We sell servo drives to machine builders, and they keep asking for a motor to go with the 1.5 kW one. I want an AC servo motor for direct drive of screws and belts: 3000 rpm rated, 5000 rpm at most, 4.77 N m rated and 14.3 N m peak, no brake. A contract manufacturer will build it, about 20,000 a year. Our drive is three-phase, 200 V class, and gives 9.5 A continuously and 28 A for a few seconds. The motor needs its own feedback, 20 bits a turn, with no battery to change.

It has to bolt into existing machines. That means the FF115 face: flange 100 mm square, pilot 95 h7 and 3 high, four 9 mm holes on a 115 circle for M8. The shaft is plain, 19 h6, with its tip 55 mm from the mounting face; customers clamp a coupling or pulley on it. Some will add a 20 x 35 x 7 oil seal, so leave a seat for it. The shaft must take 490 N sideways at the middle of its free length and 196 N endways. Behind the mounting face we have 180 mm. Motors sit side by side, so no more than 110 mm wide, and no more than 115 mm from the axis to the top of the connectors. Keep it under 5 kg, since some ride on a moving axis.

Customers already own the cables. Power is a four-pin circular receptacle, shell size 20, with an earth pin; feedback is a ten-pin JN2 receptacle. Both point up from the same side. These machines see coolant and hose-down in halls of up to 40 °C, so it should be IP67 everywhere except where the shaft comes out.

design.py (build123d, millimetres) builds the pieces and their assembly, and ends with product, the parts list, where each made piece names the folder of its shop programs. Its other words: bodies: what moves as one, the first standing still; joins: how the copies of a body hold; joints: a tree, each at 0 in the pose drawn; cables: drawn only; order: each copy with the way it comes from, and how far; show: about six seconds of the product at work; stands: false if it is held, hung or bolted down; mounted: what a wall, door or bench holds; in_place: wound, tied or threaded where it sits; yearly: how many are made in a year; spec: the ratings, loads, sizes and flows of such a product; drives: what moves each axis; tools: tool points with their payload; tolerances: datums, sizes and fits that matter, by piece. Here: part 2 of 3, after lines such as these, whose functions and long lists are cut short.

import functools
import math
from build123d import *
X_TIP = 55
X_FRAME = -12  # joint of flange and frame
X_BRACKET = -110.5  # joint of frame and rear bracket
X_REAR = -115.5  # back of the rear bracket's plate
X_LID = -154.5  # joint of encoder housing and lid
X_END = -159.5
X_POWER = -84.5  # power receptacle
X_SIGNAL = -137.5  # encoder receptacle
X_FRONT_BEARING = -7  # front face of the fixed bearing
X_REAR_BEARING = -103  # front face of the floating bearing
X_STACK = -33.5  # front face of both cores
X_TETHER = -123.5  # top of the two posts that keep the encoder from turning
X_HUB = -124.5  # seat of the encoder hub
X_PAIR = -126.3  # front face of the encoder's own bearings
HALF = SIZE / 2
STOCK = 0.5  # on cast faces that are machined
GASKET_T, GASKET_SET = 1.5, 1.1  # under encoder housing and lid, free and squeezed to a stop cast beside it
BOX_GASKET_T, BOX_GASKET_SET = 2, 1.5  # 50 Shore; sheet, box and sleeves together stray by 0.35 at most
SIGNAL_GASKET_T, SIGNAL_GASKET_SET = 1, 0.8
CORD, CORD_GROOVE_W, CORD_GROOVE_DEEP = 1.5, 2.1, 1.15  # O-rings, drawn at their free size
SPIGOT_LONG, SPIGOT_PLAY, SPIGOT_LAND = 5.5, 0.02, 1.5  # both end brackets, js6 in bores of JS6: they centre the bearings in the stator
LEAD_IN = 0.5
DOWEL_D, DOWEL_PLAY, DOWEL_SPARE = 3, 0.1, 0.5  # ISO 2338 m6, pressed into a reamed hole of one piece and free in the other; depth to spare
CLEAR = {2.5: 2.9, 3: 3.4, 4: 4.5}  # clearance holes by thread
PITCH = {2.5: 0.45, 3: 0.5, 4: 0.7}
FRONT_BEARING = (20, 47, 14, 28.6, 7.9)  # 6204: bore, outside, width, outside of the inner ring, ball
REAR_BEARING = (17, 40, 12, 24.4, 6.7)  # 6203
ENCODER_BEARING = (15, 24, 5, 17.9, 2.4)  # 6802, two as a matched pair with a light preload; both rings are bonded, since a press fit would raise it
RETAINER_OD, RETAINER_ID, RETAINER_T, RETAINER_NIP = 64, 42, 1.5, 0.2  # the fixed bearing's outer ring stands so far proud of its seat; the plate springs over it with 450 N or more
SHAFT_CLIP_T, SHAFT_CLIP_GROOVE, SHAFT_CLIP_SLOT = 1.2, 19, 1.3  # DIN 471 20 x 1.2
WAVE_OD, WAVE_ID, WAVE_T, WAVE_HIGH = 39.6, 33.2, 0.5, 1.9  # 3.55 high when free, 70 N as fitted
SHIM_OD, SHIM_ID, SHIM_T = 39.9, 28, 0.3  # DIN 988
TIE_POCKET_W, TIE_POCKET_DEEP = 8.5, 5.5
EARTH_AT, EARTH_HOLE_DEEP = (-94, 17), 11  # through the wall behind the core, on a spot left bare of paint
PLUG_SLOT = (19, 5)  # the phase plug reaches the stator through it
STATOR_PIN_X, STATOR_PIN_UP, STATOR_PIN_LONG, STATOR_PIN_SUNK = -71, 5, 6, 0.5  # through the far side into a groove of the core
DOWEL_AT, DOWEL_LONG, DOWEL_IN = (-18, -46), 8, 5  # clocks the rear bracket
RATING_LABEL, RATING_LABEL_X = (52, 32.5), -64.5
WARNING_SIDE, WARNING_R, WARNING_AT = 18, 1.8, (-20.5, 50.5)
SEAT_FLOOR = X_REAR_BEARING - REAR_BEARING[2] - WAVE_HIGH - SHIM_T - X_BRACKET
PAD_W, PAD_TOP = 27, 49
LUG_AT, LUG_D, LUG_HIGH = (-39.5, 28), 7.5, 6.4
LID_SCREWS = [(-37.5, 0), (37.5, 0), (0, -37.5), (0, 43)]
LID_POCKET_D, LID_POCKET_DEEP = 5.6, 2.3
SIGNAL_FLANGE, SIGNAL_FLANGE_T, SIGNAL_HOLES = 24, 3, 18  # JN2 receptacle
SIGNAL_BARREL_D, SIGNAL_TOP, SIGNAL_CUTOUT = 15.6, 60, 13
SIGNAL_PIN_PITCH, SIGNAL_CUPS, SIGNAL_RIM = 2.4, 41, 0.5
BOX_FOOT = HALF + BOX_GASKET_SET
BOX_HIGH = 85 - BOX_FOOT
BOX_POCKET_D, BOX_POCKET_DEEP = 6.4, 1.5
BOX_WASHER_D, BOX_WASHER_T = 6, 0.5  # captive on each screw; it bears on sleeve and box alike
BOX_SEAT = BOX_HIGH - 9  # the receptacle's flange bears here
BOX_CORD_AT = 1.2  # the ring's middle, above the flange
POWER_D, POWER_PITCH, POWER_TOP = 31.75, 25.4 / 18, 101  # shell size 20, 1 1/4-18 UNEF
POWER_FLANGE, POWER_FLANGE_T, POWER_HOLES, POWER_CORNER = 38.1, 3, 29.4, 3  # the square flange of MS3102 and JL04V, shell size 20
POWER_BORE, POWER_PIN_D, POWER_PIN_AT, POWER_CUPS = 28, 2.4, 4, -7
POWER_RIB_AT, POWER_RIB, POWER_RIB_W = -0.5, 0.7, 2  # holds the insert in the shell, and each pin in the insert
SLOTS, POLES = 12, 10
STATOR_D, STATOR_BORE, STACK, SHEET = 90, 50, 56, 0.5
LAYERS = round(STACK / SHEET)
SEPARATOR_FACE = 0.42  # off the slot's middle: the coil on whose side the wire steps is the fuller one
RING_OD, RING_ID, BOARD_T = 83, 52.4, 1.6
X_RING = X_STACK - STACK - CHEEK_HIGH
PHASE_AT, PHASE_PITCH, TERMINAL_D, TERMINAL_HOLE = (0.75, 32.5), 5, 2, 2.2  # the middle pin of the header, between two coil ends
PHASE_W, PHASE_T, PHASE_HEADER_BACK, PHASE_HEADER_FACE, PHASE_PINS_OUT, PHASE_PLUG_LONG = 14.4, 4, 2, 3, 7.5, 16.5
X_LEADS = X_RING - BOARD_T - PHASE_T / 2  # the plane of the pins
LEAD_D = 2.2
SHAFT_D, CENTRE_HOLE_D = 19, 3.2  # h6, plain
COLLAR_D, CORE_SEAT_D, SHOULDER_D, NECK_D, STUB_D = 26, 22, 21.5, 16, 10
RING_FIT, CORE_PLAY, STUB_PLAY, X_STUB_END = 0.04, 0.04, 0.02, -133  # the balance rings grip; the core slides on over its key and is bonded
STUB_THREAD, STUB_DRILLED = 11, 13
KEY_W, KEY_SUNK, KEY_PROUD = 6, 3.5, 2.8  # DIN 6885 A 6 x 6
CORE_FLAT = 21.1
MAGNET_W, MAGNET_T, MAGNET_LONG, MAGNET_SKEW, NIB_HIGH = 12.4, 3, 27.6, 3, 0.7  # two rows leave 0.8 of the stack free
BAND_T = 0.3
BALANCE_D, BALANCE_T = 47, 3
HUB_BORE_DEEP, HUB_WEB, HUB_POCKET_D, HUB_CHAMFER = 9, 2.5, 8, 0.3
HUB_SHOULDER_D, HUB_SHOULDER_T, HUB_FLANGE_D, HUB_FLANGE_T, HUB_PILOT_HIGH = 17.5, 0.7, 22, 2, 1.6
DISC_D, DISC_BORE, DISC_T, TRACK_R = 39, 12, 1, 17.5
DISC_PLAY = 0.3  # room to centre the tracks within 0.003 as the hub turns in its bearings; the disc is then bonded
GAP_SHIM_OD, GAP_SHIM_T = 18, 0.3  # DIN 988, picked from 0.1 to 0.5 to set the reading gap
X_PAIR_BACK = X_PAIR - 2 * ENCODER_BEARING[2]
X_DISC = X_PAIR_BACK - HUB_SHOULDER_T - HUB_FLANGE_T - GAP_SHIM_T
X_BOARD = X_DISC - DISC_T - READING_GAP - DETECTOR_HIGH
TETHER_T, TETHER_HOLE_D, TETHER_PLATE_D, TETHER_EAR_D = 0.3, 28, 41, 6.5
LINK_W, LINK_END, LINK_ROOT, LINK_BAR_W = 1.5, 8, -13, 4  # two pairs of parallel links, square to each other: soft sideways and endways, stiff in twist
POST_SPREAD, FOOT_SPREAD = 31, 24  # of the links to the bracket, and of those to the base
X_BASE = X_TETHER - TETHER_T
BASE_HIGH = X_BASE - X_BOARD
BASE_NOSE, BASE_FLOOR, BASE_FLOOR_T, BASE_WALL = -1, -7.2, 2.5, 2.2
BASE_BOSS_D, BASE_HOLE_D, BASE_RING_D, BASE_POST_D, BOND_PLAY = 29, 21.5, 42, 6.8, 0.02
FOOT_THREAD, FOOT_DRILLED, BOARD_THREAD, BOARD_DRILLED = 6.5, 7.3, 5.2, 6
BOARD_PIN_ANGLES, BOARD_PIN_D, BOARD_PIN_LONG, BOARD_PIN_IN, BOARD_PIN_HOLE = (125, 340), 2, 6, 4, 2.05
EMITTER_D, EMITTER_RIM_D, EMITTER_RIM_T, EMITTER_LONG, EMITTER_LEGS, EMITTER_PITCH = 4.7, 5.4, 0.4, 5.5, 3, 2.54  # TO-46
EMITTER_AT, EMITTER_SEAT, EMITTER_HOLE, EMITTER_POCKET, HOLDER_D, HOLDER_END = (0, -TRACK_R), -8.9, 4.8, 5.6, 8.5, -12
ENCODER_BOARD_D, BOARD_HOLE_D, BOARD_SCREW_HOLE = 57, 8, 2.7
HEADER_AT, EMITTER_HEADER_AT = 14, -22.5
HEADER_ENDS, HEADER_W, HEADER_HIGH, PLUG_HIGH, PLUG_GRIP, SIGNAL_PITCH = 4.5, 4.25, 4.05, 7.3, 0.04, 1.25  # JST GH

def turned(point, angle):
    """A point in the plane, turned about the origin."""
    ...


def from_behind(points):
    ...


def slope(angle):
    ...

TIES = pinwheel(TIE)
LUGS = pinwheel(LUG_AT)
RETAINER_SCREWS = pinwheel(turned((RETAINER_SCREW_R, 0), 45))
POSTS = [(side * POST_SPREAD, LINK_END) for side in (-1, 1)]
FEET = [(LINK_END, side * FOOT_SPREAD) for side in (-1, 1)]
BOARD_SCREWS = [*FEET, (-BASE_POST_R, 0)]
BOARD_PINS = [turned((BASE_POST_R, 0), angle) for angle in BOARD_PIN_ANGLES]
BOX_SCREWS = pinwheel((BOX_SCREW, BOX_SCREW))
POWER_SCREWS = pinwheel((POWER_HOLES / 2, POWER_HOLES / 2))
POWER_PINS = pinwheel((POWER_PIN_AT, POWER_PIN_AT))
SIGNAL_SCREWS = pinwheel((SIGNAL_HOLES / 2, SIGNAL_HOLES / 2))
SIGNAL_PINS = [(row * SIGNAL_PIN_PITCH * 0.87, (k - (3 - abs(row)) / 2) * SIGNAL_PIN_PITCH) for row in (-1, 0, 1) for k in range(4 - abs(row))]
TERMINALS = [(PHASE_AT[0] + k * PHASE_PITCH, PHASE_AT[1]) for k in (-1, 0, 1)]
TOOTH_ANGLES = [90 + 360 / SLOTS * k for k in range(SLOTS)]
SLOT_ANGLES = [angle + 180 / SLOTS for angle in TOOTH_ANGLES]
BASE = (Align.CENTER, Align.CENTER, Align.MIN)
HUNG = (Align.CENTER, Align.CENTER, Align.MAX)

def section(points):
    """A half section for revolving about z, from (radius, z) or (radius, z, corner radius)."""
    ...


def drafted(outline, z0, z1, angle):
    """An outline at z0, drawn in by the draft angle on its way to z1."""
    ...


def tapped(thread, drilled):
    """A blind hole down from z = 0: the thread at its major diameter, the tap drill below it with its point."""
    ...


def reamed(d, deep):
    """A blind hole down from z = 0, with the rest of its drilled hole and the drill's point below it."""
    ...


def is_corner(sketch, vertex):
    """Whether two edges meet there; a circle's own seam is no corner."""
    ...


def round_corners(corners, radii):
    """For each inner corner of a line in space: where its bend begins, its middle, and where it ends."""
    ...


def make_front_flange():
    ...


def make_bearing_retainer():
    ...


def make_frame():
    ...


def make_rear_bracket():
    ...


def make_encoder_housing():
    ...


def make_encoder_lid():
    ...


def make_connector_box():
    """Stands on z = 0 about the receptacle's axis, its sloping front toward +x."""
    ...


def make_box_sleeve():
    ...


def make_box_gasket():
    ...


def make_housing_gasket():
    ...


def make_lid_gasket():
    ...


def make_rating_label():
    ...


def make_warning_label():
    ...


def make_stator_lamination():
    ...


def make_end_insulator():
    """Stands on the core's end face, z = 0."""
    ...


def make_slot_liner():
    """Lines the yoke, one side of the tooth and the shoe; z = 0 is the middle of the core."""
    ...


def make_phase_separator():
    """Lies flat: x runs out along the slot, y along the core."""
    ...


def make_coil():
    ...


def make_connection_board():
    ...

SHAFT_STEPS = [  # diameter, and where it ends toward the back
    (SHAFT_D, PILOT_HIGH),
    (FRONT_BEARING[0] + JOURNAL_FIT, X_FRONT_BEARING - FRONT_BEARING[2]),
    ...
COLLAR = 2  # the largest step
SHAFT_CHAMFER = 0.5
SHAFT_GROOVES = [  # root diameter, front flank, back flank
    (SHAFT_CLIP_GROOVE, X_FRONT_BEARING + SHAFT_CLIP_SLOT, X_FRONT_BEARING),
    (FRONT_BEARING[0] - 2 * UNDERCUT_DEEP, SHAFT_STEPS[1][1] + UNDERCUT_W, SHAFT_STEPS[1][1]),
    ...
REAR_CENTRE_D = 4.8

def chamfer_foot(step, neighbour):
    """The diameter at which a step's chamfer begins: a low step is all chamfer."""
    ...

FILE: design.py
def make_shaft():
    with BuildPart() as shaft:
        start, c = X_TIP, SHAFT_CHAMFER
        for k, (d, end) in enumerate(SHAFT_STEPS):
            front = [(chamfer_foot(k, k - 1) / 2, start), (d / 2, start - c)] if k <= COLLAR else [(d / 2, start)]
            back = [(d / 2, end + c), (chamfer_foot(k, k + 1) / 2, end)] if k >= COLLAR else [(d / 2, end)]
            revolve(section([(0, start), *front, *back, (0, end)]), Axis.Z)
            start = end
        for root, front, back in SHAFT_GROOVES:
            revolve(section([(root / 2, front), (COLLAR_D, front), (COLLAR_D, back), (root / 2, back)]), Axis.Z, mode=Mode.SUBTRACT)
        with Locations((0, 0, X_TIP)):
            Cone(0, CENTRE_HOLE_D / 2, CENTRE_HOLE_D / 2 / slope(30), align=HUNG, mode=Mode.SUBTRACT)
        # keyway, and the thread for the encoder's screw in the rear centre
        with BuildSketch(Plane((CORE_SEAT_D / 2 - KEY_SUNK, 0, X_STACK - STACK / 2), x_dir=(0, 0, 1), z_dir=(1, 0, 0))):
            SlotOverall(STACK, KEY_W)
        extrude(amount=KEY_W, mode=Mode.SUBTRACT)
        with Locations(Location((0, 0, X_STUB_END), (180, 0, 0))):
            add(tapped((4, STUB_THREAD), STUB_DRILLED), mode=Mode.SUBTRACT)
            Cone(0, REAR_CENTRE_D / 2, REAR_CENTRE_D / 2 / slope(30), align=HUNG, mode=Mode.SUBTRACT)
    return shaft.part


def make_rotor_lamination():
    """The keyway lies half the skew off a pole, so the rear half of the core, turned over, offsets the second row of magnets."""
    gap, half = MAGNET_W / 2 + 0.05, 180 / POLES
    pole = [(CORE_FLAT + NIB_HIGH, -gap), (CORE_FLAT, -gap), (CORE_FLAT, gap), (CORE_FLAT + NIB_HIGH, gap)]
    with BuildPart() as lamination:
        with BuildSketch():
            Polygon(*[turned(p, MAGNET_SKEW / 2 + 2 * half * k) for k in range(POLES) for p in pole], align=None)
            Circle((CORE_SEAT_D + RING_FIT + CORE_PLAY) / 2, mode=Mode.SUBTRACT)
            RectangleRounded(CORE_SEAT_D / 2 + KEY_PROUD, KEY_W + 0.04, 0.3, align=(Align.MIN, Align.CENTER), mode=Mode.SUBTRACT)
        extrude(amount=SHEET)
    return lamination.part


def make_balance_ring():
    with BuildPart() as ring:
        Cylinder(BALANCE_D / 2, BALANCE_T, align=BASE)
        Hole(CORE_SEAT_D / 2)
    return ring.part


def make_magnet():
    with BuildPart() as magnet:
        with BuildSketch():
            Circle(CORE_FLAT + MAGNET_T)
            with Locations((CORE_FLAT, 0)):
                Rectangle(2 * MAGNET_T, MAGNET_W, align=(Align.MIN, Align.CENTER), mode=Mode.INTERSECT)
        extrude(amount=MAGNET_LONG / 2, both=True)
        chamfer(magnet.edges().filter_by(Plane.XY), 0.2)
    return magnet.part


def make_magnet_band():
    with BuildPart() as band:
        Cylinder(CORE_FLAT + MAGNET_T + BAND_T, STACK, align=BASE)
        Hole(CORE_FLAT + MAGNET_T)
    return band.part


def make_key():
    with BuildPart() as key:
        with BuildSketch():
            SlotOverall(STACK, KEY_W)
        extrude(amount=KEY_W)
        chamfer(key.edges().filter_by(Plane.XY), 0.3)
    return key.part


# ================================================================ encoder
HUB_SHOULDER_AT = X_PAIR_BACK - X_HUB
HUB_FLANGE_AT = HUB_SHOULDER_AT - HUB_SHOULDER_T
HUB_SEAT = HUB_FLANGE_AT - HUB_FLANGE_T
HUB_END = HUB_SEAT - HUB_PILOT_HIGH
HUB_POCKET_AT = -HUB_BORE_DEEP - HUB_WEB
HUB_D, HUB_PILOT_D = ENCODER_BEARING[0] - BOND_PLAY, DISC_BORE - DISC_PLAY
BASE_SEAT_D, BASE_SHOULDER, BASE_BOSS_END = ENCODER_BEARING[1] + BOND_PLAY, X_PAIR - X_BASE, X_PAIR_BACK - X_BASE


def make_encoder_hub():
    bore, journal, shoulder, pilot, c = STUB_D / 2, HUB_D / 2, HUB_SHOULDER_D / 2, HUB_PILOT_D / 2, HUB_CHAMFER
    with BuildPart() as hub:
        revolve(section([(bore + c, 0), (journal - c, 0), (journal, -c), (journal, HUB_SHOULDER_AT), (shoulder, HUB_SHOULDER_AT), (shoulder, HUB_FLANGE_AT),
                         (HUB_FLANGE_D / 2, HUB_FLANGE_AT), (HUB_FLANGE_D / 2, HUB_SEAT), (pilot, HUB_SEAT), (pilot, HUB_END + c), (pilot - c, HUB_END),
                         (HUB_POCKET_D / 2, HUB_END), (HUB_POCKET_D / 2, HUB_POCKET_AT), (CLEAR[4] / 2, HUB_POCKET_AT), (CLEAR[4] / 2, -HUB_BORE_DEEP),
                         (bore, -HUB_BORE_DEEP), (bore, -c)]), Axis.Z)
    return hub.part


def make_code_disc():
    with BuildPart() as disc:
        Cylinder(DISC_D / 2, DISC_T, align=HUNG)
        Hole(DISC_BORE / 2)
    return disc.part


@functools.cache
def base_casting():
    """The encoder base as it leaves the die, which parts at the floor's front face; the finished feet stand on z = 0."""
    ring, boss, seat, floor = BASE_RING_D / 2, BASE_BOSS_D / 2, BASE_SEAT_D / 2, BASE_FLOOR - BASE_FLOOR_T
    rim, boss_end, web = -BASE_HIGH - STOCK, BASE_BOSS_END - STOCK, BASE_SHOULDER + 0.3
    with BuildSketch() as holder:  # joins boss and dust ring
        with Locations(EMITTER_AT):
            RectangleRounded(HOLDER_D, HOLDER_D + 1.5, 1.5)
    with BuildPart() as casting:
        revolve(section([(0, BASE_NOSE), (boss - 0.3, BASE_NOSE, 0.8), (boss, BASE_FLOOR, 0.8), (ring + BASE_WALL + 0.3, BASE_FLOOR), (ring + BASE_WALL, rim), (ring + 0.2, rim),
                         (ring - 0.3, floor, 0.8), (boss + 0.2, floor, 0.8), (boss - 0.1, boss_end), (seat - 0.25, boss_end), (seat - 0.85, web, 0.8), (0, web)]), Axis.Z)
        add(drafted(holder.sketch, floor, HOLDER_END, 5))
        with Locations(*[(x, y, BASE_FLOOR) for x, y in BOARD_SCREWS + BOARD_PINS]):
            Cone(BASE_POST_D / 2 - 0.35, BASE_POST_D / 2, BASE_FLOOR - rim, align=HUNG)
        with Locations(*[(x, y, BASE_FLOOR) for x, y in FEET]):
            Cone(BASE_POST_D / 2, BASE_POST_D / 2 - 0.45, STOCK - BASE_FLOOR, align=BASE)
    return casting.part


def make_encoder_base():
    """Bearing boss, floor, dust ring and emitter holder in one; the board closes it."""
    seat, hole, boss, c = BASE_SEAT_D / 2, BASE_HOLE_D / 2, BASE_BOSS_D / 2, HUB_CHAMFER
    with BuildPart() as base:
        add(base_casting())
        # bearing seat and the board's seat, turned in one chucking; then the feet
        revolve(section([(0, 0), (hole, 0), (hole, BASE_SHOULDER), (seat, BASE_SHOULDER), (seat, BASE_BOSS_END + c), (seat + c, BASE_BOSS_END), (boss + 0.5, BASE_BOSS_END),
                         (boss + 0.5, -BASE_HIGH), (HALF, -BASE_HIGH), (HALF, -BASE_HIGH - 1), (0, -BASE_HIGH - 1)]), Axis.Z, mode=Mode.SUBTRACT)
        Cylinder(HALF, 1, align=BASE, mode=Mode.SUBTRACT)
        with Locations(*FEET):
            add(tapped((2.5, FOOT_THREAD), FOOT_DRILLED), mode=Mode.SUBTRACT)
        with Locations(*[Location((x, y, -BASE_HIGH), (180, 0, 0)) for x, y in BOARD_SCREWS]):
            add(tapped((2.5, BOARD_THREAD), BOARD_DRILLED), mode=Mode.SUBTRACT)
        with Locations(*[Location((x, y, -BASE_HIGH), (180, 0, 0)) for x, y in BOARD_PINS]):
            add(reamed(BOARD_PIN_D, BOARD_PIN_IN + DOWEL_SPARE), mode=Mode.SUBTRACT)
        with Locations((*EMITTER_AT, BASE_FLOOR)):
            CounterBoreHole(EMITTER_HOLE / 2, EMITTER_POCKET / 2, BASE_FLOOR - EMITTER_SEAT, BASE_FLOOR - HOLDER_END + 1)
    return base.part


def make_encoder_tether():
    """A stiff plate between two pairs of links: one pair runs up to the bracket's posts, the other across to the base's feet."""
    with BuildPart() as tether:
        with BuildSketch() as flat:
            Circle(TETHER_PLATE_D / 2)
            for spread, turn in ((POST_SPREAD, 0), (FOOT_SPREAD, -90)):
                with Locations(Rot(0, 0, turn)):
                    with Locations((0, LINK_ROOT)):
                        Rectangle(2 * spread + LINK_W, LINK_BAR_W, align=(Align.CENTER, Align.MAX))
                    with Locations((-spread, LINK_ROOT), (spread, LINK_ROOT)):
                        Rectangle(LINK_W, LINK_END - LINK_ROOT, align=(Align.CENTER, Align.MIN))
            with Locations(*POSTS, *FEET):
                Circle(TETHER_EAR_D / 2)
            fillet([v for v in flat.vertices() if is_corner(flat, v)], 0.8)
            Circle(TETHER_HOLE_D / 2, mode=Mode.SUBTRACT)
            for thread, places in ((3, POSTS), (2.5, FEET)):
                with Locations(*places):
                    Circle(CLEAR[thread] / 2, mode=Mode.SUBTRACT)
        extrude(amount=TETHER_T)
    return tether.part


def make_encoder_board():
    """The detector is on its underside; all other parts face the lid. The hub's screw passes through the middle."""
    with BuildPart() as board:
        with BuildSketch():
            Circle(ENCODER_BOARD_D / 2)
            Circle(BOARD_HOLE_D / 2, mode=Mode.SUBTRACT)
            with Locations(*from_behind(BOARD_SCREWS)):
                Circle(BOARD_SCREW_HOLE / 2, mode=Mode.SUBTRACT)
            with Locations(*from_behind(BOARD_PINS)):
                Circle(BOARD_PIN_HOLE / 2, mode=Mode.SUBTRACT)
        extrude(amount=BOARD_T)
    return board.part


# ================================================================ bought parts
def make_emitter():
    """The rim's seating face is z = 0."""
    with BuildPart() as emitter:
        Cylinder(EMITTER_D / 2, EMITTER_LONG - EMITTER_RIM_T, align=HUNG)
        fillet(emitter.edges().group_by(Axis.Z)[0], 1.5)
        Cylinder(EMITTER_RIM_D / 2, EMITTER_RIM_T, align=BASE)
        with GridLocations(EMITTER_PITCH, 0, 2, 1):
            Cylinder(0.25, EMITTER_LEGS, align=BASE)
    return emitter.part


def make_header(ways):
    long = HEADER_ENDS + (ways - 1) * SIGNAL_PITCH
    with BuildPart() as header:
        Box(long, HEADER_W, HEADER_HIGH, align=BASE)
        with Locations((0, 0, 1)):
            Box(long - 2, HEADER_W - 1.4, HEADER_HIGH, align=BASE, mode=Mode.SUBTRACT)
            with Locations((0, HEADER_W / 2, 0)):  # keyway
                Box(2, 2, HEADER_HIGH, align=BASE, mode=Mode.SUBTRACT)
    return header.part


def make_plug(ways):
    long = HEADER_ENDS + (ways - 1) * SIGNAL_PITCH
    with BuildPart() as plug:
        with Locations((0, 0, 1)):
            Box(long - 2 + PLUG_GRIP, HEADER_W - 1.4 + PLUG_GRIP, PLUG_HIGH - 1, align=BASE)
            with Locations((0, HEADER_W / 2 - 0.5, 0)):  # key
                Box(1.9, 1, PLUG_HIGH - 2, align=BASE)
        with Locations((0, 0, PLUG_HIGH)), GridLocations(SIGNAL_PITCH, 0, ways, 1):
            Hole(0.5, 2)
    return plug.part


def make_power_shell():
    """The flange's upper face is z = 0."""
    r, top = POWER_D / 2, POWER_TOP - BOX_FOOT - BOX_SEAT
    thread = [p for k in range(11) for p in ((r, top - 1.5 - POWER_PITCH * k), (r - 0.75, top - 1.5 - POWER_PITCH * (k + 0.45)), (r, top - 1.5 - POWER_PITCH * (k + 0.9)))]
    with BuildPart() as shell:
        with BuildSketch():
            RectangleRounded(POWER_FLANGE, POWER_FLANGE, POWER_CORNER)
            Circle(POWER_BORE / 2, mode=Mode.SUBTRACT)
            with Locations(*POWER_SCREWS):
                Circle(3.2 / 2, mode=Mode.SUBTRACT)
        extrude(amount=-POWER_FLANGE_T)
        revolve(section([(POWER_BORE / 2, 0), (POWER_BORE / 2, top), (r - 0.7, top), (r, top - 0.7), *thread, (r, 0)]), Axis.Z)
        with Locations((0, 0, POWER_RIB_AT)):
            Cylinder(POWER_BORE / 2 + POWER_RIB, POWER_RIB_W, align=HUNG, mode=Mode.SUBTRACT)
        with Locations((-POWER_BORE / 2, 0, top - 2)):  # key
            Box(2.4, 1.8, 12, align=HUNG)
    return shell.part


def make_power_insert():
    with BuildPart() as insert:
        with Locations((0, 0, -POWER_FLANGE_T - 1)):
            Cylinder(POWER_BORE / 2, 14, align=BASE)
        with Locations((0, 0, POWER_RIB_AT)):
            Cylinder(POWER_BORE / 2 + POWER_RIB, POWER_RIB_W, align=HUNG)
            with Locations(*POWER_PINS):
                Hole(POWER_PIN_D / 2)
                Cylinder(POWER_PIN_D / 2 + POWER_RIB, POWER_RIB_W, align=HUNG, mode=Mode.SUBTRACT)
    return insert.part


def make_power_pin():
    r = POWER_PIN_D / 2
    with BuildPart() as pin:
        revolve(section([(0, 22), (r, 22, r - 0.2), (r, -POWER_FLANGE_T - 1), (r + 0.6, -POWER_FLANGE_T - 1), (r + 0.6, POWER_CUPS), (r, POWER_CUPS),
                         (r, POWER_CUPS + 2), (0, POWER_CUPS + 2)]), Axis.Z)
        with Locations((0, 0, POWER_RIB_AT)):
            Cylinder(r + POWER_RIB, POWER_RIB_W, align=HUNG)
    return pin.part


def make_signal_body():
    """Flange, insert and contacts; the flange's lower face is z = 0."""
    r = SIGNAL_CUTOUT / 2 - 0.1
    with BuildPart() as body:
        with BuildSketch():
            RectangleRounded(SIGNAL_FLANGE, SIGNAL_FLANGE, 3)
            with Locations(*SIGNAL_SCREWS):
                Circle(CLEAR[2.5] / 2, mode=Mode.SUBTRACT)
        extrude(amount=SIGNAL_FLANGE_T)
        revolve(section([(0, -6), (r - LEAD_IN, -6), (r, LEAD_IN - 6), (r, SIGNAL_FLANGE_T + 1), (0, SIGNAL_FLANGE_T + 1)]), Axis.Z)
        with Locations((0, 0, SIGNAL_FLANGE_T + 1)):  # the barrel is crimped under this rim
            Cylinder(r + SIGNAL_RIM, SIGNAL_RIM, align=HUNG)
        with Locations(*[(x, y, SIGNAL_CUPS - PAD_TOP - SIGNAL_GASKET_SET) for x, y in SIGNAL_PINS]):
            Cylinder(0.4, 17, align=BASE)
    return body.part


def make_signal_barrel():
    high, r, bore = SIGNAL_TOP - PAD_TOP - SIGNAL_GASKET_SET - SIGNAL_FLANGE_T, SIGNAL_BARREL_D / 2, SIGNAL_CUTOUT / 2 - 0.1
    with BuildPart() as barrel:
        revolve(section([(bore, 0), (r, 0), (r, high - 1.5), (r - 0.8, high), (bore, high)]), Axis.Z)
        with Locations((0, 0, 1)):
            Cylinder(bore + SIGNAL_RIM, SIGNAL_RIM, align=HUNG, mode=Mode.SUBTRACT)
        for side in (-1, 1):  # the plug's latches ride up these two cams
            with BuildSketch(Plane.XZ.offset(side * (r - 1.2))):
                Polygon((-4, 1.5), (4, 1.5), (0, high - 1), align=None)
            extrude(amount=side * 1.7)
    return barrel.part


def make_signal_gasket():
    with BuildPart() as gasket:
        with BuildSketch():
            RectangleRounded(SIGNAL_FLANGE, SIGNAL_FLANGE, 3)
            Circle(SIGNAL_CUTOUT / 2, mode=Mode.SUBTRACT)
            with Locations(*SIGNAL_SCREWS):
                Circle(CLEAR[2.5] / 2, mode=Mode.SUBTRACT)
        extrude(amount=SIGNAL_GASKET_T)
    return gasket.part


def make_phase_terminal():
    """A bent pin: through the board, whose upper face is z = 0, and out along +y."""
    with BuildPart() as terminal:
        with BuildLine() as way:
            FilletPolyline((0, 0, -BOARD_T - 0.2), (0, 0, PHASE_T / 2), (0, PHASE_HEADER_FACE + PHASE_PINS_OUT, PHASE_T / 2), radius=0.75 * TERMINAL_D)
        with BuildSketch(Plane.XY.offset(-BOARD_T - 0.2)):
            Circle(TERMINAL_D / 2)
        sweep(path=way.wire())
        chamfer(terminal.edges().group_by(Axis.Y)[-1], 0.4)
    return terminal.part


def make_phase_header():
    """The block that is moulded round the three pins; its tongue, between two of them, keys the plug."""
    with BuildPart() as header:
        with Locations((0, -PHASE_HEADER_BACK, 0)):
            Box(PHASE_W, PHASE_HEADER_BACK + PHASE_HEADER_FACE, PHASE_T, align=(Align.CENTER, Align.MIN, Align.MIN))
        with Locations((PHASE_PITCH / 2, PHASE_HEADER_FACE, 0)):
            Box(0.8, PHASE_PINS_OUT, PHASE_T / 2, align=(Align.CENTER, Align.MIN, Align.MIN))
        with GridLocations(PHASE_PITCH, 0, 3, 1):
            add(make_phase_terminal(), mode=Mode.SUBTRACT)
    return header.part


def make_phase_plug():
    """Stands on its mating face, z = 0; the sockets sheathe the pins from end to end."""
    with BuildPart() as plug:
        Box(PHASE_W, PHASE_T, PHASE_PLUG_LONG, align=BASE)
        chamfer(plug.edges().group_by(Axis.Z)[0], 0.3)
        with Locations((0, 0, PHASE_PLUG_LONG)):  # grip
            Box(PLUG_SLOT[0], PHASE_T, 1.2, align=HUNG)
            with GridLocations(PHASE_PITCH, 0, 3, 1):
                Hole(LEAD_D / 2 + 0.1, 4)
        with GridLocations(PHASE_PITCH, 0, 3, 1):
            Cylinder((TERMINAL_D - PLUG_GRIP) / 2, PHASE_PINS_OUT + 0.5, align=BASE, mode=Mode.SUBTRACT)
        with Locations((-PHASE_PITCH / 2, 0.1, 0)):  # keyway
            Box(1, PHASE_T, PHASE_PINS_OUT + 0.5, align=(Align.CENTER, Align.MAX, Align.MIN), mode=Mode.SUBTRACT)
    return plug.part


EARTH_PALM, EARTH_PALM_T, EARTH_REACH, EARTH_TUBE, EARTH_BARREL = 8, 1.6, 14, 4.2, 7  # bare ring terminal 2.5 mm2, M4


def make_earth_terminal():
    with BuildPart() as terminal:
        with BuildSketch():
            Circle(EARTH_PALM / 2)
            Rectangle(EARTH_REACH - EARTH_BARREL + 1, EARTH_TUBE, align=(Align.MIN, Align.CENTER))
            Circle(4.3 / 2, mode=Mode.SUBTRACT)
        extrude(amount=EARTH_PALM_T)
        with Locations(Location((EARTH_REACH, 0, EARTH_TUBE / 2 + 0.1), (0, 90, 0))):
            Cylinder(EARTH_TUBE / 2, EARTH_BARREL, align=HUNG)
            Hole(1.3, EARTH_BARREL - 1.5)
    return terminal.part


LOCK_WASHER_ID, LOCK_WASHER_OD, LOCK_WASHER_T = 4.1, 7.6, 0.9  # DIN 127 B M4, pressed flat


def make_lock_washer():
    with BuildPart() as washer:
        Cylinder(LOCK_WASHER_OD / 2, LOCK_WASHER_T, align=BASE)
        Hole(LOCK_WASHER_ID / 2)
        Box(LOCK_WASHER_OD, 0.4, LOCK_WASHER_T, align=(Align.MIN, Align.CENTER, Align.MIN), mode=Mode.SUBTRACT)
    return washer.part


def make_inner_ring(bore, outside, width, land, ball):
    with BuildPart() as ring:
        Cylinder(land / 2, width, align=BASE)
        Hole(bore / 2)
        with Locations((0, 0, width / 2)):
            Torus(land / 2 + 0.375 * ball, ball / 2 + 0.02, mode=Mode.SUBTRACT)
        chamfer(ring.edges().filter_by(GeomType.CIRCLE).filter_by(lambda e: e.radius < bore / 2 + 0.1), 0.3)
    return ring.part


def make_outer_ring(bore, outside, width, land, ball):
    """With balls, cage and both seals."""
    r, rim, lip = outside / 2, land / 2 + 0.68 * ball, land / 2 + 0.05
    face = [(lip, 0.3), (rim, 0.3), (rim, 0), (r - 0.3, 0), (r, 0.3)]
    with BuildPart() as ring:
        revolve(section(face + [(x, width - z) for x, z in face[::-1]]), Axis.Z)
        with Locations((0, 0, width / 2)):
            Torus(land / 2 + 0.375 * ball, ball / 2)
    return ring.part


def make_shaft_circlip():
    inner, back, lug, hole, gap = SHAFT_CLIP_GROOVE / 2, 2.6, 4, 2, 3.6
    across = (gap + lug) / 2
    with BuildPart() as ring:
        with BuildSketch() as flat:
            with Locations((0, 0.2 * back)):
                Circle(inner + 0.8 * back)
            with Locations((-across, -0.6 * inner), (across, -0.6 * inner)):
                Rectangle(lug, inner + lug, align=(Align.CENTER, Align.MAX))
            Circle(inner + lug, mode=Mode.INTERSECT)
            Circle(inner, mode=Mode.SUBTRACT)
            Rectangle(gap, inner + 2 * lug, align=(Align.CENTER, Align.MAX), mode=Mode.SUBTRACT)
            fillet(flat.vertices(), 0.15 * back)
            down = math.sqrt((inner + lug - hole) ** 2 - across**2)
            with Locations((-across, -down), (across, -down)):
                Circle(hole / 2, mode=Mode.SUBTRACT)
        extrude(amount=SHAFT_CLIP_T)
    return ring.part


def make_wave_washer():
    wave = (WAVE_HIGH - WAVE_T) / 2
    rim = lambda r: Edge.make_spline([(*turned((r, 0), a), wave + wave * math.cos(math.radians(3 * a))) for a in range(0, 360, 10)], periodic=True)
    with BuildPart() as washer:
        extrude(Face.make_surface_from_curves(rim(WAVE_ID / 2), rim(WAVE_OD / 2)), amount=WAVE_T, dir=(0, 0, 1))
    return washer.part


def make_shim(outside, bore, thickness):
    with BuildPart() as shim:
        Cylinder(outside / 2, thickness, align=BASE)
        Hole(bore / 2)
    return shim.part


def make_dowel(d, length):
    """ISO 2338."""
    with BuildPart() as dowel:
        Cylinder(d / 2, length, align=BASE)
        chamfer(dowel.edges().filter_by(GeomType.CIRCLE), 0.1 * d)
    return dowel.part


def make_o_ring(bore):
    with BuildPart() as ring:
        Torus((bore + CORD) / 2, CORD / 2)
    return ring.part


def make_cap_screw(d, length):
    """ISO 4762."""
    head, key = {3: (5.5, 2.5), 4: (7, 3)}[d]
    with BuildPart() as screw:
        revolve(section([(0, d), (head / 2 - 0.1 * d, d), (head / 2, 0.9 * d), (head / 2, 0), (d / 2, 0), (d / 2, 0.12 * d - length), (0.38 * d, -length), (0, -length)]), Axis.Z)
        with BuildSketch(Plane.XY.offset(d)):
            RegularPolygon(key / 2, 6, major_radius=False)
        extrude(amount=-0.55 * d, mode=Mode.SUBTRACT)
    return screw.part


def make_pan_screw(d, length):
    """ISO 7045, and the tapping screw ST2.9 with the same head."""
    head, high = {2.5: (5, 2.1), 2.9: (5.5, 2.4), 3: (5.6, 2.4), 4: (8, 3.1)}[d]
    point, tip = (0.8 * d, 0.1 * d) if d == 2.9 else (0.12 * d, 0.38 * d)
    with BuildPart() as screw:
        revolve(section([(0, high), (head / 2, high, 0.55 * high), (head / 2, 0), (d / 2, 0), (d / 2, point - length), (tip, -length), (0, -length)]), Axis.Z)
        with Locations((0, 0, high)), PolarLocations(0, 2, 0, 180):
            Box(0.55 * head, 0.12 * head, 0.55 * high, align=HUNG, mode=Mode.SUBTRACT)
    return screw.part


def make_button_screw(d, length):
    """ISO 7380."""
    head, high, key = {3: (5.7, 1.65, 2)}[d]
    with BuildPart() as screw:
        revolve(section([(0, high), (head / 2, high, 0.8 * high), (head / 2, 0), (d / 2, 0), (d / 2, 0.12 * d - length), (0.38 * d, -length), (0, -length)]), Axis.Z)
        with BuildSketch(Plane.XY.offset(high)):
            RegularPolygon(key / 2, 6, major_radius=False)
        extrude(amount=-0.65 * high, mode=Mode.SUBTRACT)
    return screw.part


BOX_SCREW_LONG = 40


def make_box_screw():
    """With its captive washer, whose lower face is z = 0."""
    with BuildPart() as screw:
        Cylinder(BOX_WASHER_D / 2, BOX_WASHER_T, align=BASE)
        with Locations((0, 0, BOX_WASHER_T)):
            add(make_pan_screw(3, BOX_SCREW_LONG))
    return screw.part


# ================================================================ places
def on_axis(x, at=(0, 0), turn=0, back=False):
    """A place at station x, off the axis by at (across, up), turned about its own z, which points to the tip, or back."""
    return Plane((x, at[0], HALF + at[1]), x_dir=(0, 1, 0), z_dir=(1, 0, 0)).location * Rot(0, 0, turn) * Rot(180 * back, 0, 0)


def on_top(x, up, at=(0, 0)):
    """An upright place at station x, so far above the axis."""
    return Location((x + at[0], at[1], HALF + up))


def on_side(x, z):
    return Plane((x, -HALF, z), x_dir=(1, 0, 0), z_dir=(0, -1, 0)).location


X_MIDDLE = X_STACK - STACK / 2
X_BOARD_BACK = X_BOARD - BOARD_T
SQUEEZE, BOX_SQUEEZE, SIGNAL_SQUEEZE = (GASKET_T - GASKET_SET) / 2, (BOX_GASKET_T - BOX_GASKET_SET) / 2, (SIGNAL_GASKET_T - SIGNAL_GASKET_SET) / 2
SIGNAL_SEAT = PAD_TOP + SIGNAL_GASKET_SET
X_RETAINER = X_FRONT_BEARING - FRONT_BEARING[2] - RETAINER_T

PAIR = [X_PAIR, X_PAIR - ENCODER_BEARING[2]]
PHASE_PLUG_AT = PHASE_AT[1] + PHASE_HEADER_FACE
POWER_SEAT = BOX_FOOT + BOX_SEAT
CORD_AT = SPIGOT_LAND + CORD_GROOVE_W / 2
SPIGOT_LANDS = (SPIGOT_LAND / 2, SPIGOT_LONG - 2 * LEAD_IN)  # before and behind the O-ring

if __name__ == "__main__":
    stator_lamination, rotor_lamination, insulator, liner, coil = make_stator_lamination(), make_rotor_lamination(), make_end_insulator(), make_slot_liner(), make_coil()
    magnet, balance_ring, phase_terminal, power_pin = make_magnet(), make_balance_ring(), make_phase_terminal(), make_power_pin()
    tie_screw, housing_screw, box_sleeve = make_cap_screw(4, 16), make_cap_screw(3, 12), make_box_sleeve()
    box_screw, small_screw, tapping_screw, retainer_screw = make_box_screw(), make_pan_screw(2.5, 8), make_pan_screw(2.9, 9.5), make_button_screw(3, 8)
    base_screw, post_screw, board_pin, separator = make_pan_screw(2.5, 6), make_pan_screw(3, 6), make_dowel(BOARD_PIN_D, BOARD_PIN_LONG), make_phase_separator()
    pair_inner_ring, pair_outer_ring = make_inner_ring(*ENCODER_BEARING), make_outer_ring(*ENCODER_BEARING)
    assembly = Compound(children=[
        on_axis(X_FRAME) * make_frame(),  # Frame-1
        on_axis(0) * make_front_flange(),  # Front flange-1
        on_axis(X_BRACKET) * make_rear_bracket(),  # Rear bracket-1
        on_axis(X_FRAME - CORD_AT) * make_o_ring(85),  # Front O-ring-1
        on_axis(X_BRACKET + CORD_AT) * make_o_ring(87),  # Rear O-ring-1
        *[on_axis(-TIE_POCKET_DEEP, at) * tie_screw for at in TIES],  # Flange screw
        *[on_axis(X_REAR, at, back=True) * tie_screw for at in TIES],  # Bracket screw
        on_axis(X_BRACKET + DOWEL_IN, DOWEL_AT, back=True) * make_dowel(DOWEL_D, DOWEL_LONG),  # Bracket dowel-1
        Location((STATOR_PIN_X, HALF - STATOR_PIN_SUNK, HALF + STATOR_PIN_UP), (90, 0, 0)) * make_dowel(DOWEL_D, STATOR_PIN_LONG),  # Stator pin-1
        on_side(RATING_LABEL_X, HALF) * make_rating_label(),  # Rating label-1
        on_side(*WARNING_AT) * make_warning_label(),  # Warning label-1

        *[on_axis(X_STACK - SHEET * (i + 1), turn=a) * stator_lamination for a in TOOTH_ANGLES for i in range(LAYERS)],  # Stator lamination
        *[on_axis(X_STACK - STACK * back, turn=a, back=back) * insulator for a in TOOTH_ANGLES for back in (False, True)],  # End insulator
        *[on_axis(X_MIDDLE, turn=a, back=back) * liner for a in TOOTH_ANGLES for back in (False, True)],  # Slot liner
        *[on_axis(X_MIDDLE, turn=a) * coil for a in TOOTH_ANGLES],  # Coil
        *[on_axis(X_MIDDLE, turn=a) * Location((0, SEPARATOR_FACE, 0), (90, 0, 0)) * separator for a in SLOT_ANGLES],  # Phase separator
        on_axis(X_RING - BOARD_T) * make_connection_board(),  # Connection board-1
        *[on_axis(X_RING - BOARD_T, at, 180, True) * phase_terminal for at in TERMINALS],  # Phase terminal
        on_axis(X_RING - BOARD_T, PHASE_AT, 180, True) * make_phase_header(),  # Phase header-1

        on_axis(0) * make_shaft(),  # Shaft-1
        Plane((X_MIDDLE, CORE_SEAT_D / 2 - KEY_SUNK, HALF), x_dir=(1, 0, 0), z_dir=(0, 1, 0)).location * make_key(),  # Core key-1
        *[on_axis(X_STACK - SHEET * (i + (i < LAYERS / 2)), back=i >= LAYERS / 2) * rotor_lamination for i in range(LAYERS)],  # Rotor lamination
        *[on_axis(x) * balance_ring for x in (X_STACK, X_STACK - STACK - BALANCE_T)],  # Balance ring
        *[on_axis(X_MIDDLE + (0.5 - row) * STACK / 2, turn=360 / POLES * k + MAGNET_SKEW * (0.5 - row)) * magnet for row in (0, 1) for k in range(POLES)],  # Magnet
        on_axis(X_STACK - STACK) * make_magnet_band(),  # Magnet band-1
        on_axis(X_FRONT_BEARING, back=True) * make_inner_ring(*FRONT_BEARING),  # Front bearing inner ring-1
        on_axis(X_FRONT_BEARING, back=True) * make_outer_ring(*FRONT_BEARING),  # Front bearing outer ring-1
        on_axis(X_REAR_BEARING, back=True) * make_inner_ring(*REAR_BEARING),  # Rear bearing inner ring-1
        on_axis(X_REAR_BEARING, back=True) * make_outer_ring(*REAR_BEARING),  # Rear bearing outer ring-1
        on_axis(X_RETAINER) * make_bearing_retainer(),  # Bearing retainer-1
        *[on_axis(X_RETAINER, at, back=True) * retainer_screw for at in RETAINER_SCREWS],  # Retainer screw
        on_axis(X_FRONT_BEARING) * make_shaft_circlip(),  # Shaft circlip-1
        on_axis(X_BRACKET + SEAT_FLOOR) * make_shim(SHIM_OD, SHIM_ID, SHIM_T),  # Shim-1
        on_axis(X_BRACKET + SEAT_FLOOR + SHIM_T) * make_wave_washer(),  # Wave washer-1

        on_top(X_LEADS, PHASE_PLUG_AT, (0, PHASE_AT[0])) * Rot(0, 0, 90) * make_phase_plug(),  # Phase plug-1
        on_top(0, HALF, EARTH_AT) * make_earth_terminal(),  # Earth terminal-1
        on_top(0, HALF + EARTH_PALM_T, EARTH_AT) * make_lock_washer(),  # Earth washer-1
        on_top(0, HALF + EARTH_PALM_T + LOCK_WASHER_T, EARTH_AT) * make_pan_screw(4, 8),  # Earth screw-1
        on_top(X_POWER, HALF - BOX_SQUEEZE) * make_box_gasket(),  # Box gasket-1
        on_top(X_POWER, BOX_FOOT) * make_connector_box(),  # Connector box-1
        *[on_top(X_POWER, HALF, at) * box_sleeve for at in BOX_SCREWS],  # Box sleeve
        *[on_top(X_POWER, BOX_FOOT + BOX_HIGH - BOX_POCKET_DEEP, at) * box_screw for at in BOX_SCREWS],  # Box screw
        on_top(X_POWER, POWER_SEAT) * make_power_shell(),  # Power receptacle shell-1
        on_top(X_POWER, POWER_SEAT) * make_power_insert(),  # Power receptacle insert-1
        *[on_top(X_POWER, POWER_SEAT, at) * power_pin for at in POWER_PINS],  # Power receptacle pin
        on_top(X_POWER, POWER_SEAT + BOX_CORD_AT) * make_o_ring(31.5),  # Receptacle O-ring-1
        *[on_top(X_POWER, POWER_SEAT - POWER_FLANGE_T, at) * Rot(180, 0, 0) * tapping_screw for at in POWER_SCREWS],  # Receptacle screw

        on_axis(X_BASE) * make_encoder_base(),  # Encoder base-1
        on_axis(X_BASE) * make_encoder_tether(),  # Encoder tether-1
        *[on_axis(X_TETHER, at) * base_screw for at in FEET],  # Tether screw
        *[on_axis(X_BASE, at, back=True) * post_screw for at in POSTS],  # Post screw
        on_axis(X_BASE + EMITTER_SEAT, EMITTER_AT) * make_emitter(),  # Emitter-1
        *[on_axis(x, back=True) * pair_inner_ring for x in PAIR],  # Encoder bearing inner ring
        *[on_axis(x, back=True) * pair_outer_ring for x in PAIR],  # Encoder bearing outer ring
        on_axis(X_HUB) * make_encoder_hub(),  # Encoder hub-1
        on_axis(X_DISC) * make_shim(GAP_SHIM_OD, DISC_BORE, GAP_SHIM_T),  # Gap shim-1
        on_axis(X_DISC) * make_code_disc(),  # Code disc-1
        on_axis(X_HUB + HUB_POCKET_AT, back=True) * make_cap_screw(4, 12),  # Hub screw-1
        *[on_axis(X_BOARD + BOARD_PIN_IN, at, back=True) * board_pin for at in BOARD_PINS],  # Board dowel
        on_axis(X_BOARD, turn=180, back=True) * make_encoder_board(),  # Encoder board-1
        *[on_axis(X_BOARD_BACK, at, back=True) * base_screw for at in BOARD_SCREWS],  # Encoder screw
        on_axis(X_BOARD_BACK, (0, HEADER_AT), 180, True) * make_header(5),  # Harness header-1
        on_axis(X_BOARD_BACK, (0, HEADER_AT), 180, True) * make_plug(5),  # Harness plug-1
        on_axis(X_BOARD_BACK, (0, EMITTER_HEADER_AT), back=True) * make_header(2),  # Emitter header-1
        on_axis(X_BOARD_BACK, (0, EMITTER_HEADER_AT), back=True) * make_plug(2),  # Emitter plug-1
        on_axis(X_REAR - GASKET_SET - SQUEEZE) * make_housing_gasket(),  # Housing gasket-1
        on_axis(X_REAR - GASKET_SET) * make_encoder_housing(),  # Encoder housing-1
        *[on_axis(X_REAR - GASKET_SET - LUG_HIGH, at, back=True) * housing_screw for at in LUGS],  # Housing screw
        on_top(X_SIGNAL, PAD_TOP - SIGNAL_SQUEEZE) * make_signal_gasket(),  # Receptacle gasket-1
        on_top(X_SIGNAL, SIGNAL_SEAT) * make_signal_body(),  # Encoder receptacle body-1
        on_top(X_SIGNAL, SIGNAL_SEAT + SIGNAL_FLANGE_T) * make_signal_barrel(),  # Encoder receptacle barrel-1
        *[on_top(X_SIGNAL, SIGNAL_SEAT + SIGNAL_FLANGE_T, at) * small_screw for at in SIGNAL_SCREWS],  # Encoder receptacle screw
        on_axis(X_LID - GASKET_SET - SQUEEZE) * make_lid_gasket(),  # Lid gasket-1
        on_axis(X_LID) * make_encoder_lid(),  # Encoder lid-1
        *[on_axis(X_END + LID_POCKET_DEEP, at, back=True) * small_screw for at in LID_SCREWS],  # Lid screw
    ])


# ================================================================ product
def copies(name, count, first=1):
    return [f"{name}-{k}" for k in range(first, first + count)]


def made(folder, material, finish, **more):
    return {"folder": folder, "material": material, "finish": finish, **more}


def bought(name, material, finish, grams, **more):
    return {"bought": name, "material": material, "finish": finish, "grams": grams, **more}


def put(names, way=None, travel=0):
    step = {"put": [names] if isinstance(names, str) else names}
    return {**step, "from": way, "travel": travel} if way else step


def lead(d, finish, *corners):
    """A fixed lead through corners (x, across, up)."""
    corners = [Vector(x, y, HALF + up) for x, y, up in corners]
    ways = [(b - a).normalized() for a, b in zip(corners, corners[1:])]
    through = [(corners[0], ways[0])]
    for (start, middle, end), into, out in zip(round_corners(corners, [LEAD_BEND * d] * len(corners)), ways, ways[1:]):
        through += [(start, into), (middle, (into + out).normalized()), (end, out)]
    through.append((corners[-1], ways[-1]))
    return {"d": d, "finish": finish, "through": [["stator", [round(v, 2) for v in at], [round(v, 3) for v in way]] for at, way in through]}


def power_lead(finish, start, level, *loop):
    """From its start once round the inside of the box, at one level, and up to the pin over the loop's end.
    The loop is the slack that lets the box lie beside its seat while the plug and the earth are fitted."""
    return lead(LEAD_D, finish, start, *[(X_POWER + x, y, level) for x, y in loop], (X_POWER + loop[-1][0], loop[-1][1], CUPS))


def phase_lead(finish, terminal, *last):
    x, y, top = X_LEADS - X_POWER, TERMINALS[terminal][0], PHASE_PLUG_AT + PHASE_PLUG_LONG
    level = top + LEAD_BEND * LEAD_D + terminal * (LEAD_D + 0.2)
    return power_lead(finish, (X_LEADS, y, top - 3), level, (x, y), (x, -LOOP), (LOOP, -LOOP), *last)


def signal_lead(finish, way, pin):
    y, (pin_x, pin_y) = (way - 2) * SIGNAL_PITCH, SIGNAL_PINS[pin]
    return lead(0.9, finish, (X_IN_PLUG, y, HEADER_AT), (X_OVER_PLUG, y, HEADER_AT), (X_OVER_PLUG, y, HARNESS_UP - 9), (X_OVER_PLUG + 8.5, pin_y, HARNESS_UP),
                (X_SIGNAL + pin_x, pin_y, HARNESS_UP), (X_SIGNAL + pin_x, pin_y, SIGNAL_CUPS))


def emitter_lead(finish, side):
    """Down the front of the base, back under the board's rim, and up to its plug."""
    leg, way, under = side * EMITTER_PITCH / 2, side * SIGNAL_PITCH / 2, -ENCODER_BOARD_D / 2 - 1.5
    start = X_BASE + EMITTER_SEAT + EMITTER_LEGS
    return lead(0.7, finish, (start, leg, -TRACK_R), (start + 2.8, leg, -TRACK_R), (start + 2.8, leg, under), (X_OVER_PLUG + 5, way, under),
                (X_OVER_PLUG, way, EMITTER_HEADER_AT - 4), (X_OVER_PLUG, way, EMITTER_HEADER_AT), (X_IN_PLUG, way, EMITTER_HEADER_AT))


def coaxial(position, *seats):
    """Tolerances of the seats that one chucking cuts, each given as (diameter, z, fit)."""
    return [{"at": [0, -d / 2, z], "size": fit, "position": position} for d, z, fit in seats]


def segment_steps(k):
    pack, across = PACKS[k], turned((0, 1), TOOTH_ANGLES[k])
    return [put(pack[0]), *[put(sheet, BACK, 3) for sheet in pack[1:]],
            put(f"Slot liner-{2 * k + 1}", [0, *across], 15), put(f"Slot liner-{2 * k + 2}", [0, -across[0], -across[1]], 15),
            put(f"End insulator-{2 * k + 1}", FRONT, 10), put(f"End insulator-{2 * k + 2}", BACK, 10), {"put": [f"Coil-{k + 1}"], "in_place": "wound"}]


FRONT, BACK, UP, DOWN = [1, 0, 0], [-1, 0, 0], [0, 0, 1], [0, 0, -1]
CUPS = POWER_SEAT + POWER_CUPS + 1.5
LEAD_BEND, LOOP, EARTH_LOOP = 3.05, 18, 11.5  # bend radius in diameters; the slack's distance from the middle of the box
X_IN_PLUG, X_OVER_PLUG, HARNESS_UP = X_BOARD_BACK - PLUG_HIGH + 1, X_BOARD_BACK - PLUG_HIGH - 3.8, 35
PIN_B, PIN_A, PIN_D, PIN_C = POWER_PINS  # insert 20-4 of MIL-STD-1651: seen on the pins, A to D run clockwise from the key
EARTH_UP = HALF + EARTH_TUBE / 2 + 0.1
PACKS = [copies("Stator lamination", LAYERS, 1 + LAYERS * k) for k in range(SLOTS)]
CORE = copies("Rotor lamination", LAYERS)
MAGNETS = copies("Magnet", 2 * POLES)
PINS = copies("Power receptacle pin", 4)
BLACK, GREY = "#1d1c1a paint", "#3a3d3c paint"
POWER_RECEPTACLE = "circular receptacle, shell size 20, 4 pins, rear mount, 250 V 23 A, earth pin bonded to the shell (JL04V type)"
PHASE_HEADER = "keyed right-angle board header, 3 pins of 2 mm at 5 mm, 300 V 25 A, 150 C"
SIGNAL_RECEPTACLE = "circular receptacle, 10 pins, square flange, 3 A (JN2AS10ML type)"

product = {
    "name": "AC servo motor 1.5 kW, 3000 rpm, 100 mm flange",
    "yearly": 20000,
    "pieces": {
        "Frame": made("frame", "aluminium 6063-T6", BLACK),
        "Front flange": made("front_flange", "aluminium A380", BLACK),  # its mounting face and pilot stay bright
        "Rear bracket": made("rear_bracket", "aluminium A380", BLACK),
        "Bearing retainer": made("bearing_retainer", "galvanised steel DX51D", "zinc steel"),
        "Encoder housing": made("encoder_housing", "aluminium A380", GREY),
        "Encoder lid": made("encoder_lid", "aluminium A380", GREY),
        "Connector box": made("connector_box", "PBT-GF30 V0", "#424244 plastic"),
        "Box sleeve": made("box_sleeve", "brass C260", "brass"),
        "Shaft": made("shaft", "steel C45", "bright steel"),
        "Stator lamination": made("stator_lamination", "electrical steel M400-50A", "steel"),
        "End insulator": made("end_insulator", "PPS-GF40", "#e6dfc8 plastic"),
        "Slot liner": made("slot_liner", "PET", "white plastic"),  # a class F laminate on a PET core
        "Phase separator": made("phase_separator", "PET", "white plastic"),  # the same laminate
        "Coil": made("coil", "copper", "copper", flexible=True),  # enamelled wire, which bends until the varnish sets it hard
        "Connection board": made("connection_board", "FR4", "green"),
        "Rotor lamination": made("rotor_lamination", "electrical steel M400-50A", "steel"),
        "Balance ring": made("balance_ring", "brass C260", "brass"),
        "Encoder hub": made("encoder_hub", "stainless steel 303", "bright steel"),
        "Encoder base": made("encoder_base", "aluminium A380", "aluminium"),
        "Encoder tether": made("encoder_tether", "stainless spring steel 301", "bright steel", flexible=True),
        "Encoder board": made("encoder_board", "FR4", "green"),
        "Box gasket": made("box_gasket", "rubber NBR", "black rubber"),
        "Housing gasket": made("housing_gasket", "rubber NBR", "black rubber"),
        "Lid gasket": made("lid_gasket", "rubber NBR", "black rubber"),
        "Rating label": made("rating_label", "PET", "white plastic"),
        "Warning label": made("warning_label", "PET", "#f0e060 plastic"),
        "Magnet": bought("sintered NdFeB magnet N45SH, loaf section 12.4 x 3 x 27.6", "neodymium", "nickel", 7),
        "Magnet band": bought("aramid banding tape in epoxy, wound 0.3 thick", "aramid", "#d9c26a plastic", 3.5),
        "Core key": bought("parallel key DIN6885 A 6 x 6 x 56, steel C45", "steel", "bright steel", 15.4),
        "Front bearing inner ring": {"bought": "BEARING 6204"},
        "Front bearing outer ring": {"bought": "BEARING 6204"},
        "Rear bearing inner ring": {"bought": "BEARING 6203"},
        "Rear bearing outer ring": {"bought": "BEARING 6203"},
        "Encoder bearing inner ring": {"bought": "BEARING 6802"},
        "Encoder bearing outer ring": {"bought": "BEARING 6802"},
        "Stator pin": {"bought": "ISO2338 3x6", "finish": "blackened steel"},
        "Bracket dowel": {"bought": "ISO2338 3x8"},
        "Board dowel": {"bought": "ISO2338 2x6"},
        "Shaft circlip": bought("shaft circlip DIN 471 20 x 1.2, groove 19 x 1.3", "spring steel", "blackened spring steel", 1.3),
        "Wave washer": bought("wave spring washer for bearing 6203, 39.6 x 33.2 x 0.5, 70 N", "spring steel", "bright steel", 1.4, flexible=True),
        "Shim": bought("shim ring DIN 988 28 x 40 x 0.3", "spring steel", "bright steel", 1.5),
        "Gap shim": bought("shim ring DIN 988 12 x 18 x 0.3", "spring steel", "bright steel", 0.3),
        "Front O-ring": {"bought": "ORING 85x1.5"},
        "Rear O-ring": {"bought": "ORING 87x1.5"},
        "Receptacle O-ring": {"bought": "ORING 31.5x1.5"},
        "Power receptacle shell": bought(POWER_RECEPTACLE, "aluminium", "#1c1e1c paint", 17),
        "Power receptacle insert": bought(POWER_RECEPTACLE, "PBT", "black plastic", 12),
        "Power receptacle pin": bought(POWER_RECEPTACLE, "brass", "silver", 1.2),
        "Encoder receptacle body": bought(SIGNAL_RECEPTACLE, "PBT with plated contacts", "black plastic", 5),
        "Encoder receptacle barrel": bought(SIGNAL_RECEPTACLE, "zinc", "#c4b088 paint", 3),
        "Receptacle gasket": bought("flange gasket for a JN2 receptacle, 24 x 24 x 1", "rubber NBR", "black rubber", 0.5),
        "Phase terminal": bought(PHASE_HEADER, "copper, tinned", "tin", 0.4),
        "Phase header": bought(PHASE_HEADER, "PPS", "black plastic", 0.4),
        "Phase plug": bought("keyed plug with 3 crimp sockets for pins of 2 mm at 5 mm, 1.5 mm2, 300 V 25 A, 150 C", "PPS with plated contacts", "#e6dfc8 plastic", 2),
        "Earth terminal": bought("bare ring terminal 2.5 mm2, M4", "copper, tinned", "tin", 1.2),
        "Code disc": bought("chrome-on-glass code disc 39 x 12 x 1, tracks of 1024, 1023 and 992 lines", "glass", "clear", 2.7),
        "Emitter": bought("collimated infrared LED 850 nm, TO-46, 1.5 V 25 mA 0.04 W", "steel and glass", "gold", 0.3),
        "Harness header": bought("JST GH header BM05B-GHS-TBT, 5 ways", "PA6", "#e6dfc8 plastic", 0.2),
        "Harness plug": bought("JST GH plug GHR-05V-S, 5 ways", "PBT", "white plastic", 0.2),
        "Emitter header": bought("JST GH header BM02B-GHS-TBT, 2 ways", "PA6", "#e6dfc8 plastic", 0.1),
        "Emitter plug": bought("JST GH plug GHR-02V-S, 2 ways", "PBT", "white plastic", 0.1),
        # every machine screw but the earth's is set with thread locker; joins names it only for the one that turns
        "Flange screw": {"bought": "ISO4762 M4x16", "finish": "blackened steel"},
        "Bracket screw": {"bought": "ISO4762 M4x16", "finish": "blackened steel"},
        "Housing screw": {"bought": "ISO4762 M3x12", "finish": "blackened steel"},
        "Hub screw": {"bought": "ISO4762 M4x12"},
        "Retainer screw": {"bought": "ISO7380 M3x8"},
        "Box screw": bought("pan head screw DIN 7985 M3 x 40 with captive washer 6 x 0.5", "steel", "blackened steel", 2.6,
                            threads=[{"male": True, "d": 3, "pitch": PITCH[3], "from": [0, 0, 0], "to": [0, 0, BOX_WASHER_T - BOX_SCREW_LONG]}]),
        "Earth screw": {"bought": "ISO7045 M4x8"},
        "Earth washer": bought("spring lock washer M4, DIN 127 B, 4.1 x 7.6 x 0.9", "spring steel", "zinc steel", 0.2),
        "Encoder screw": {"bought": "ISO7045 M2.5x6"},
        "Tether screw": {"bought": "ISO7045 M2.5x6"},
        "Post screw": {"bought": "ISO7045 M3x6"},
        "Encoder receptacle screw": {"bought": "ISO7045 M2.5x8", "finish": "blackened steel"},
        "Lid screw": {"bought": "ISO7045 M2.5x8", "finish": "blackened steel"},
        "Receptacle screw": {"bought": "TAPPING 2.9x9.5"},
    },
    "bodies": {
        "stator": ["Frame-1"],
        "rotor": ["Shaft-1", "Core key-1", *CORE, *copies("Balance ring", 2), *MAGNETS, "Magnet band-1", "Front bearing inner ring-1", "Rear bearing inner ring-1",
                  "Shaft circlip-1", "Encoder hub-1", *copies("Encoder bearing inner ring", 2), "Gap shim-1", "Code disc-1", "Hub screw-1"],
    },
    "joins": [
        # the laminations carry a bonding varnish and are baked into packs as they leave the die
        *[[a, b, "glue"] for pack in [*PACKS, CORE] for a, b in zip(pack, pack[1:])],
        # a laser seam down the back of each joint, which stops 4 short of the ends, closes the twelve wound packs into one ring
        *[[pack[i], following[i], "weld"] for pack, following in zip(PACKS, PACKS[1:] + PACKS[:1]) for i in (8, LAYERS // 2, -9)],
        *[[pack[0], "Frame-1", "glue"] for pack in PACKS],
        ["Stator pin-1", "Frame-1", "press"],
        ["Bracket dowel-1", "Frame-1", "press"],
        # the wound stator is dipped in class F varnish and baked, which bonds insulators, liners, separators and turns
        *[[f"Phase separator-{k + 1}", f"Coil-{(k + 1) % SLOTS + 1}", "glue"] for k in range(SLOTS)],
        *[[f"End insulator-{2 * k + 1 + back}", pack[-back], "glue"] for k, pack in enumerate(PACKS) for back in (0, 1)],
        *[[f"Slot liner-{2 * k + side}", other, "glue"] for k, pack in enumerate(PACKS) for side in (1, 2) for other in (pack[LAYERS // 2], f"Coil-{k + 1}")],
        *[[name, "Connection board-1", "solder"] for name in copies("Coil", SLOTS) + copies("Phase terminal", 3)],
        *[[name, "Shaft-1", "press"] for name in copies("Balance ring", 2) + ["Front bearing inner ring-1", "Rear bearing inner ring-1"]],
        *[[CORE[i], "Shaft-1", "glue"] for i in (3, LAYERS // 2, -1)],  # retaining compound along the whole bore; the key carries the torque
        ["Balance ring-1", CORE[0], "glue"],
        ["Balance ring-2", CORE[-1], "glue"],
        *[[name, CORE[LAYERS // 4 + k // POLES * LAYERS // 2], "glue"] for k, name in enumerate(MAGNETS)],
        *[[name, "Magnet band-1", "glue"] for name in MAGNETS],
        ["Shaft circlip-1", "Shaft-1", "snap"],
        *[["Phase plug-1", name, "press"] for name in copies("Phase terminal", 3)],  # the sockets' springs grip the pins
        *[[name, "Connector box-1", "glue"] for name in copies("Box sleeve", 4)],  # set in sealant
        *[["Box gasket-1", name, "press"] for name in copies("Box sleeve", 4)],
        ["Box gasket-1", "Frame-1", "glue"],  # nothing squeezes its four ears, so they and the sleeves' feet are bedded in neutral-cure sealant, which keeps out what runs down the screws
        *[[name, "Encoder hub-1", "glue"] for name in copies("Encoder bearing inner ring", 2)],
        *[[name, "Encoder base-1", "glue"] for name in copies("Encoder bearing outer ring", 2)],
        *[[name, "Encoder base-1", "press"] for name in copies("Board dowel", 2)],
        ["Gap shim-1", "Encoder hub-1", "glue"],
        ["Code disc-1", "Gap shim-1", "glue"],
        ["Hub screw-1", "Shaft-1", "glue"],  # thread locker; the encoder's zero is measured afterwards and stored on its board
        ["Emitter-1", "Encoder base-1", "glue"],
        *[[f"{name} header-1", "Encoder board-1", "solder"] for name in ("Harness", "Emitter")],
        *[[f"{name} plug-1", f"{name} header-1", "press"] for name in ("Harness", "Emitter")],  # the contacts grip, and a latch holds the plug
        ["Rating label-1", "Frame-1", "glue"],
        ["Warning label-1", "Frame-1", "glue"],
    ],
    "joints": [{"name": "shaft", "type": "hinge", "on": "stator", "moves": "rotor", "at": [0, 0, HALF], "axis": FRONT}],
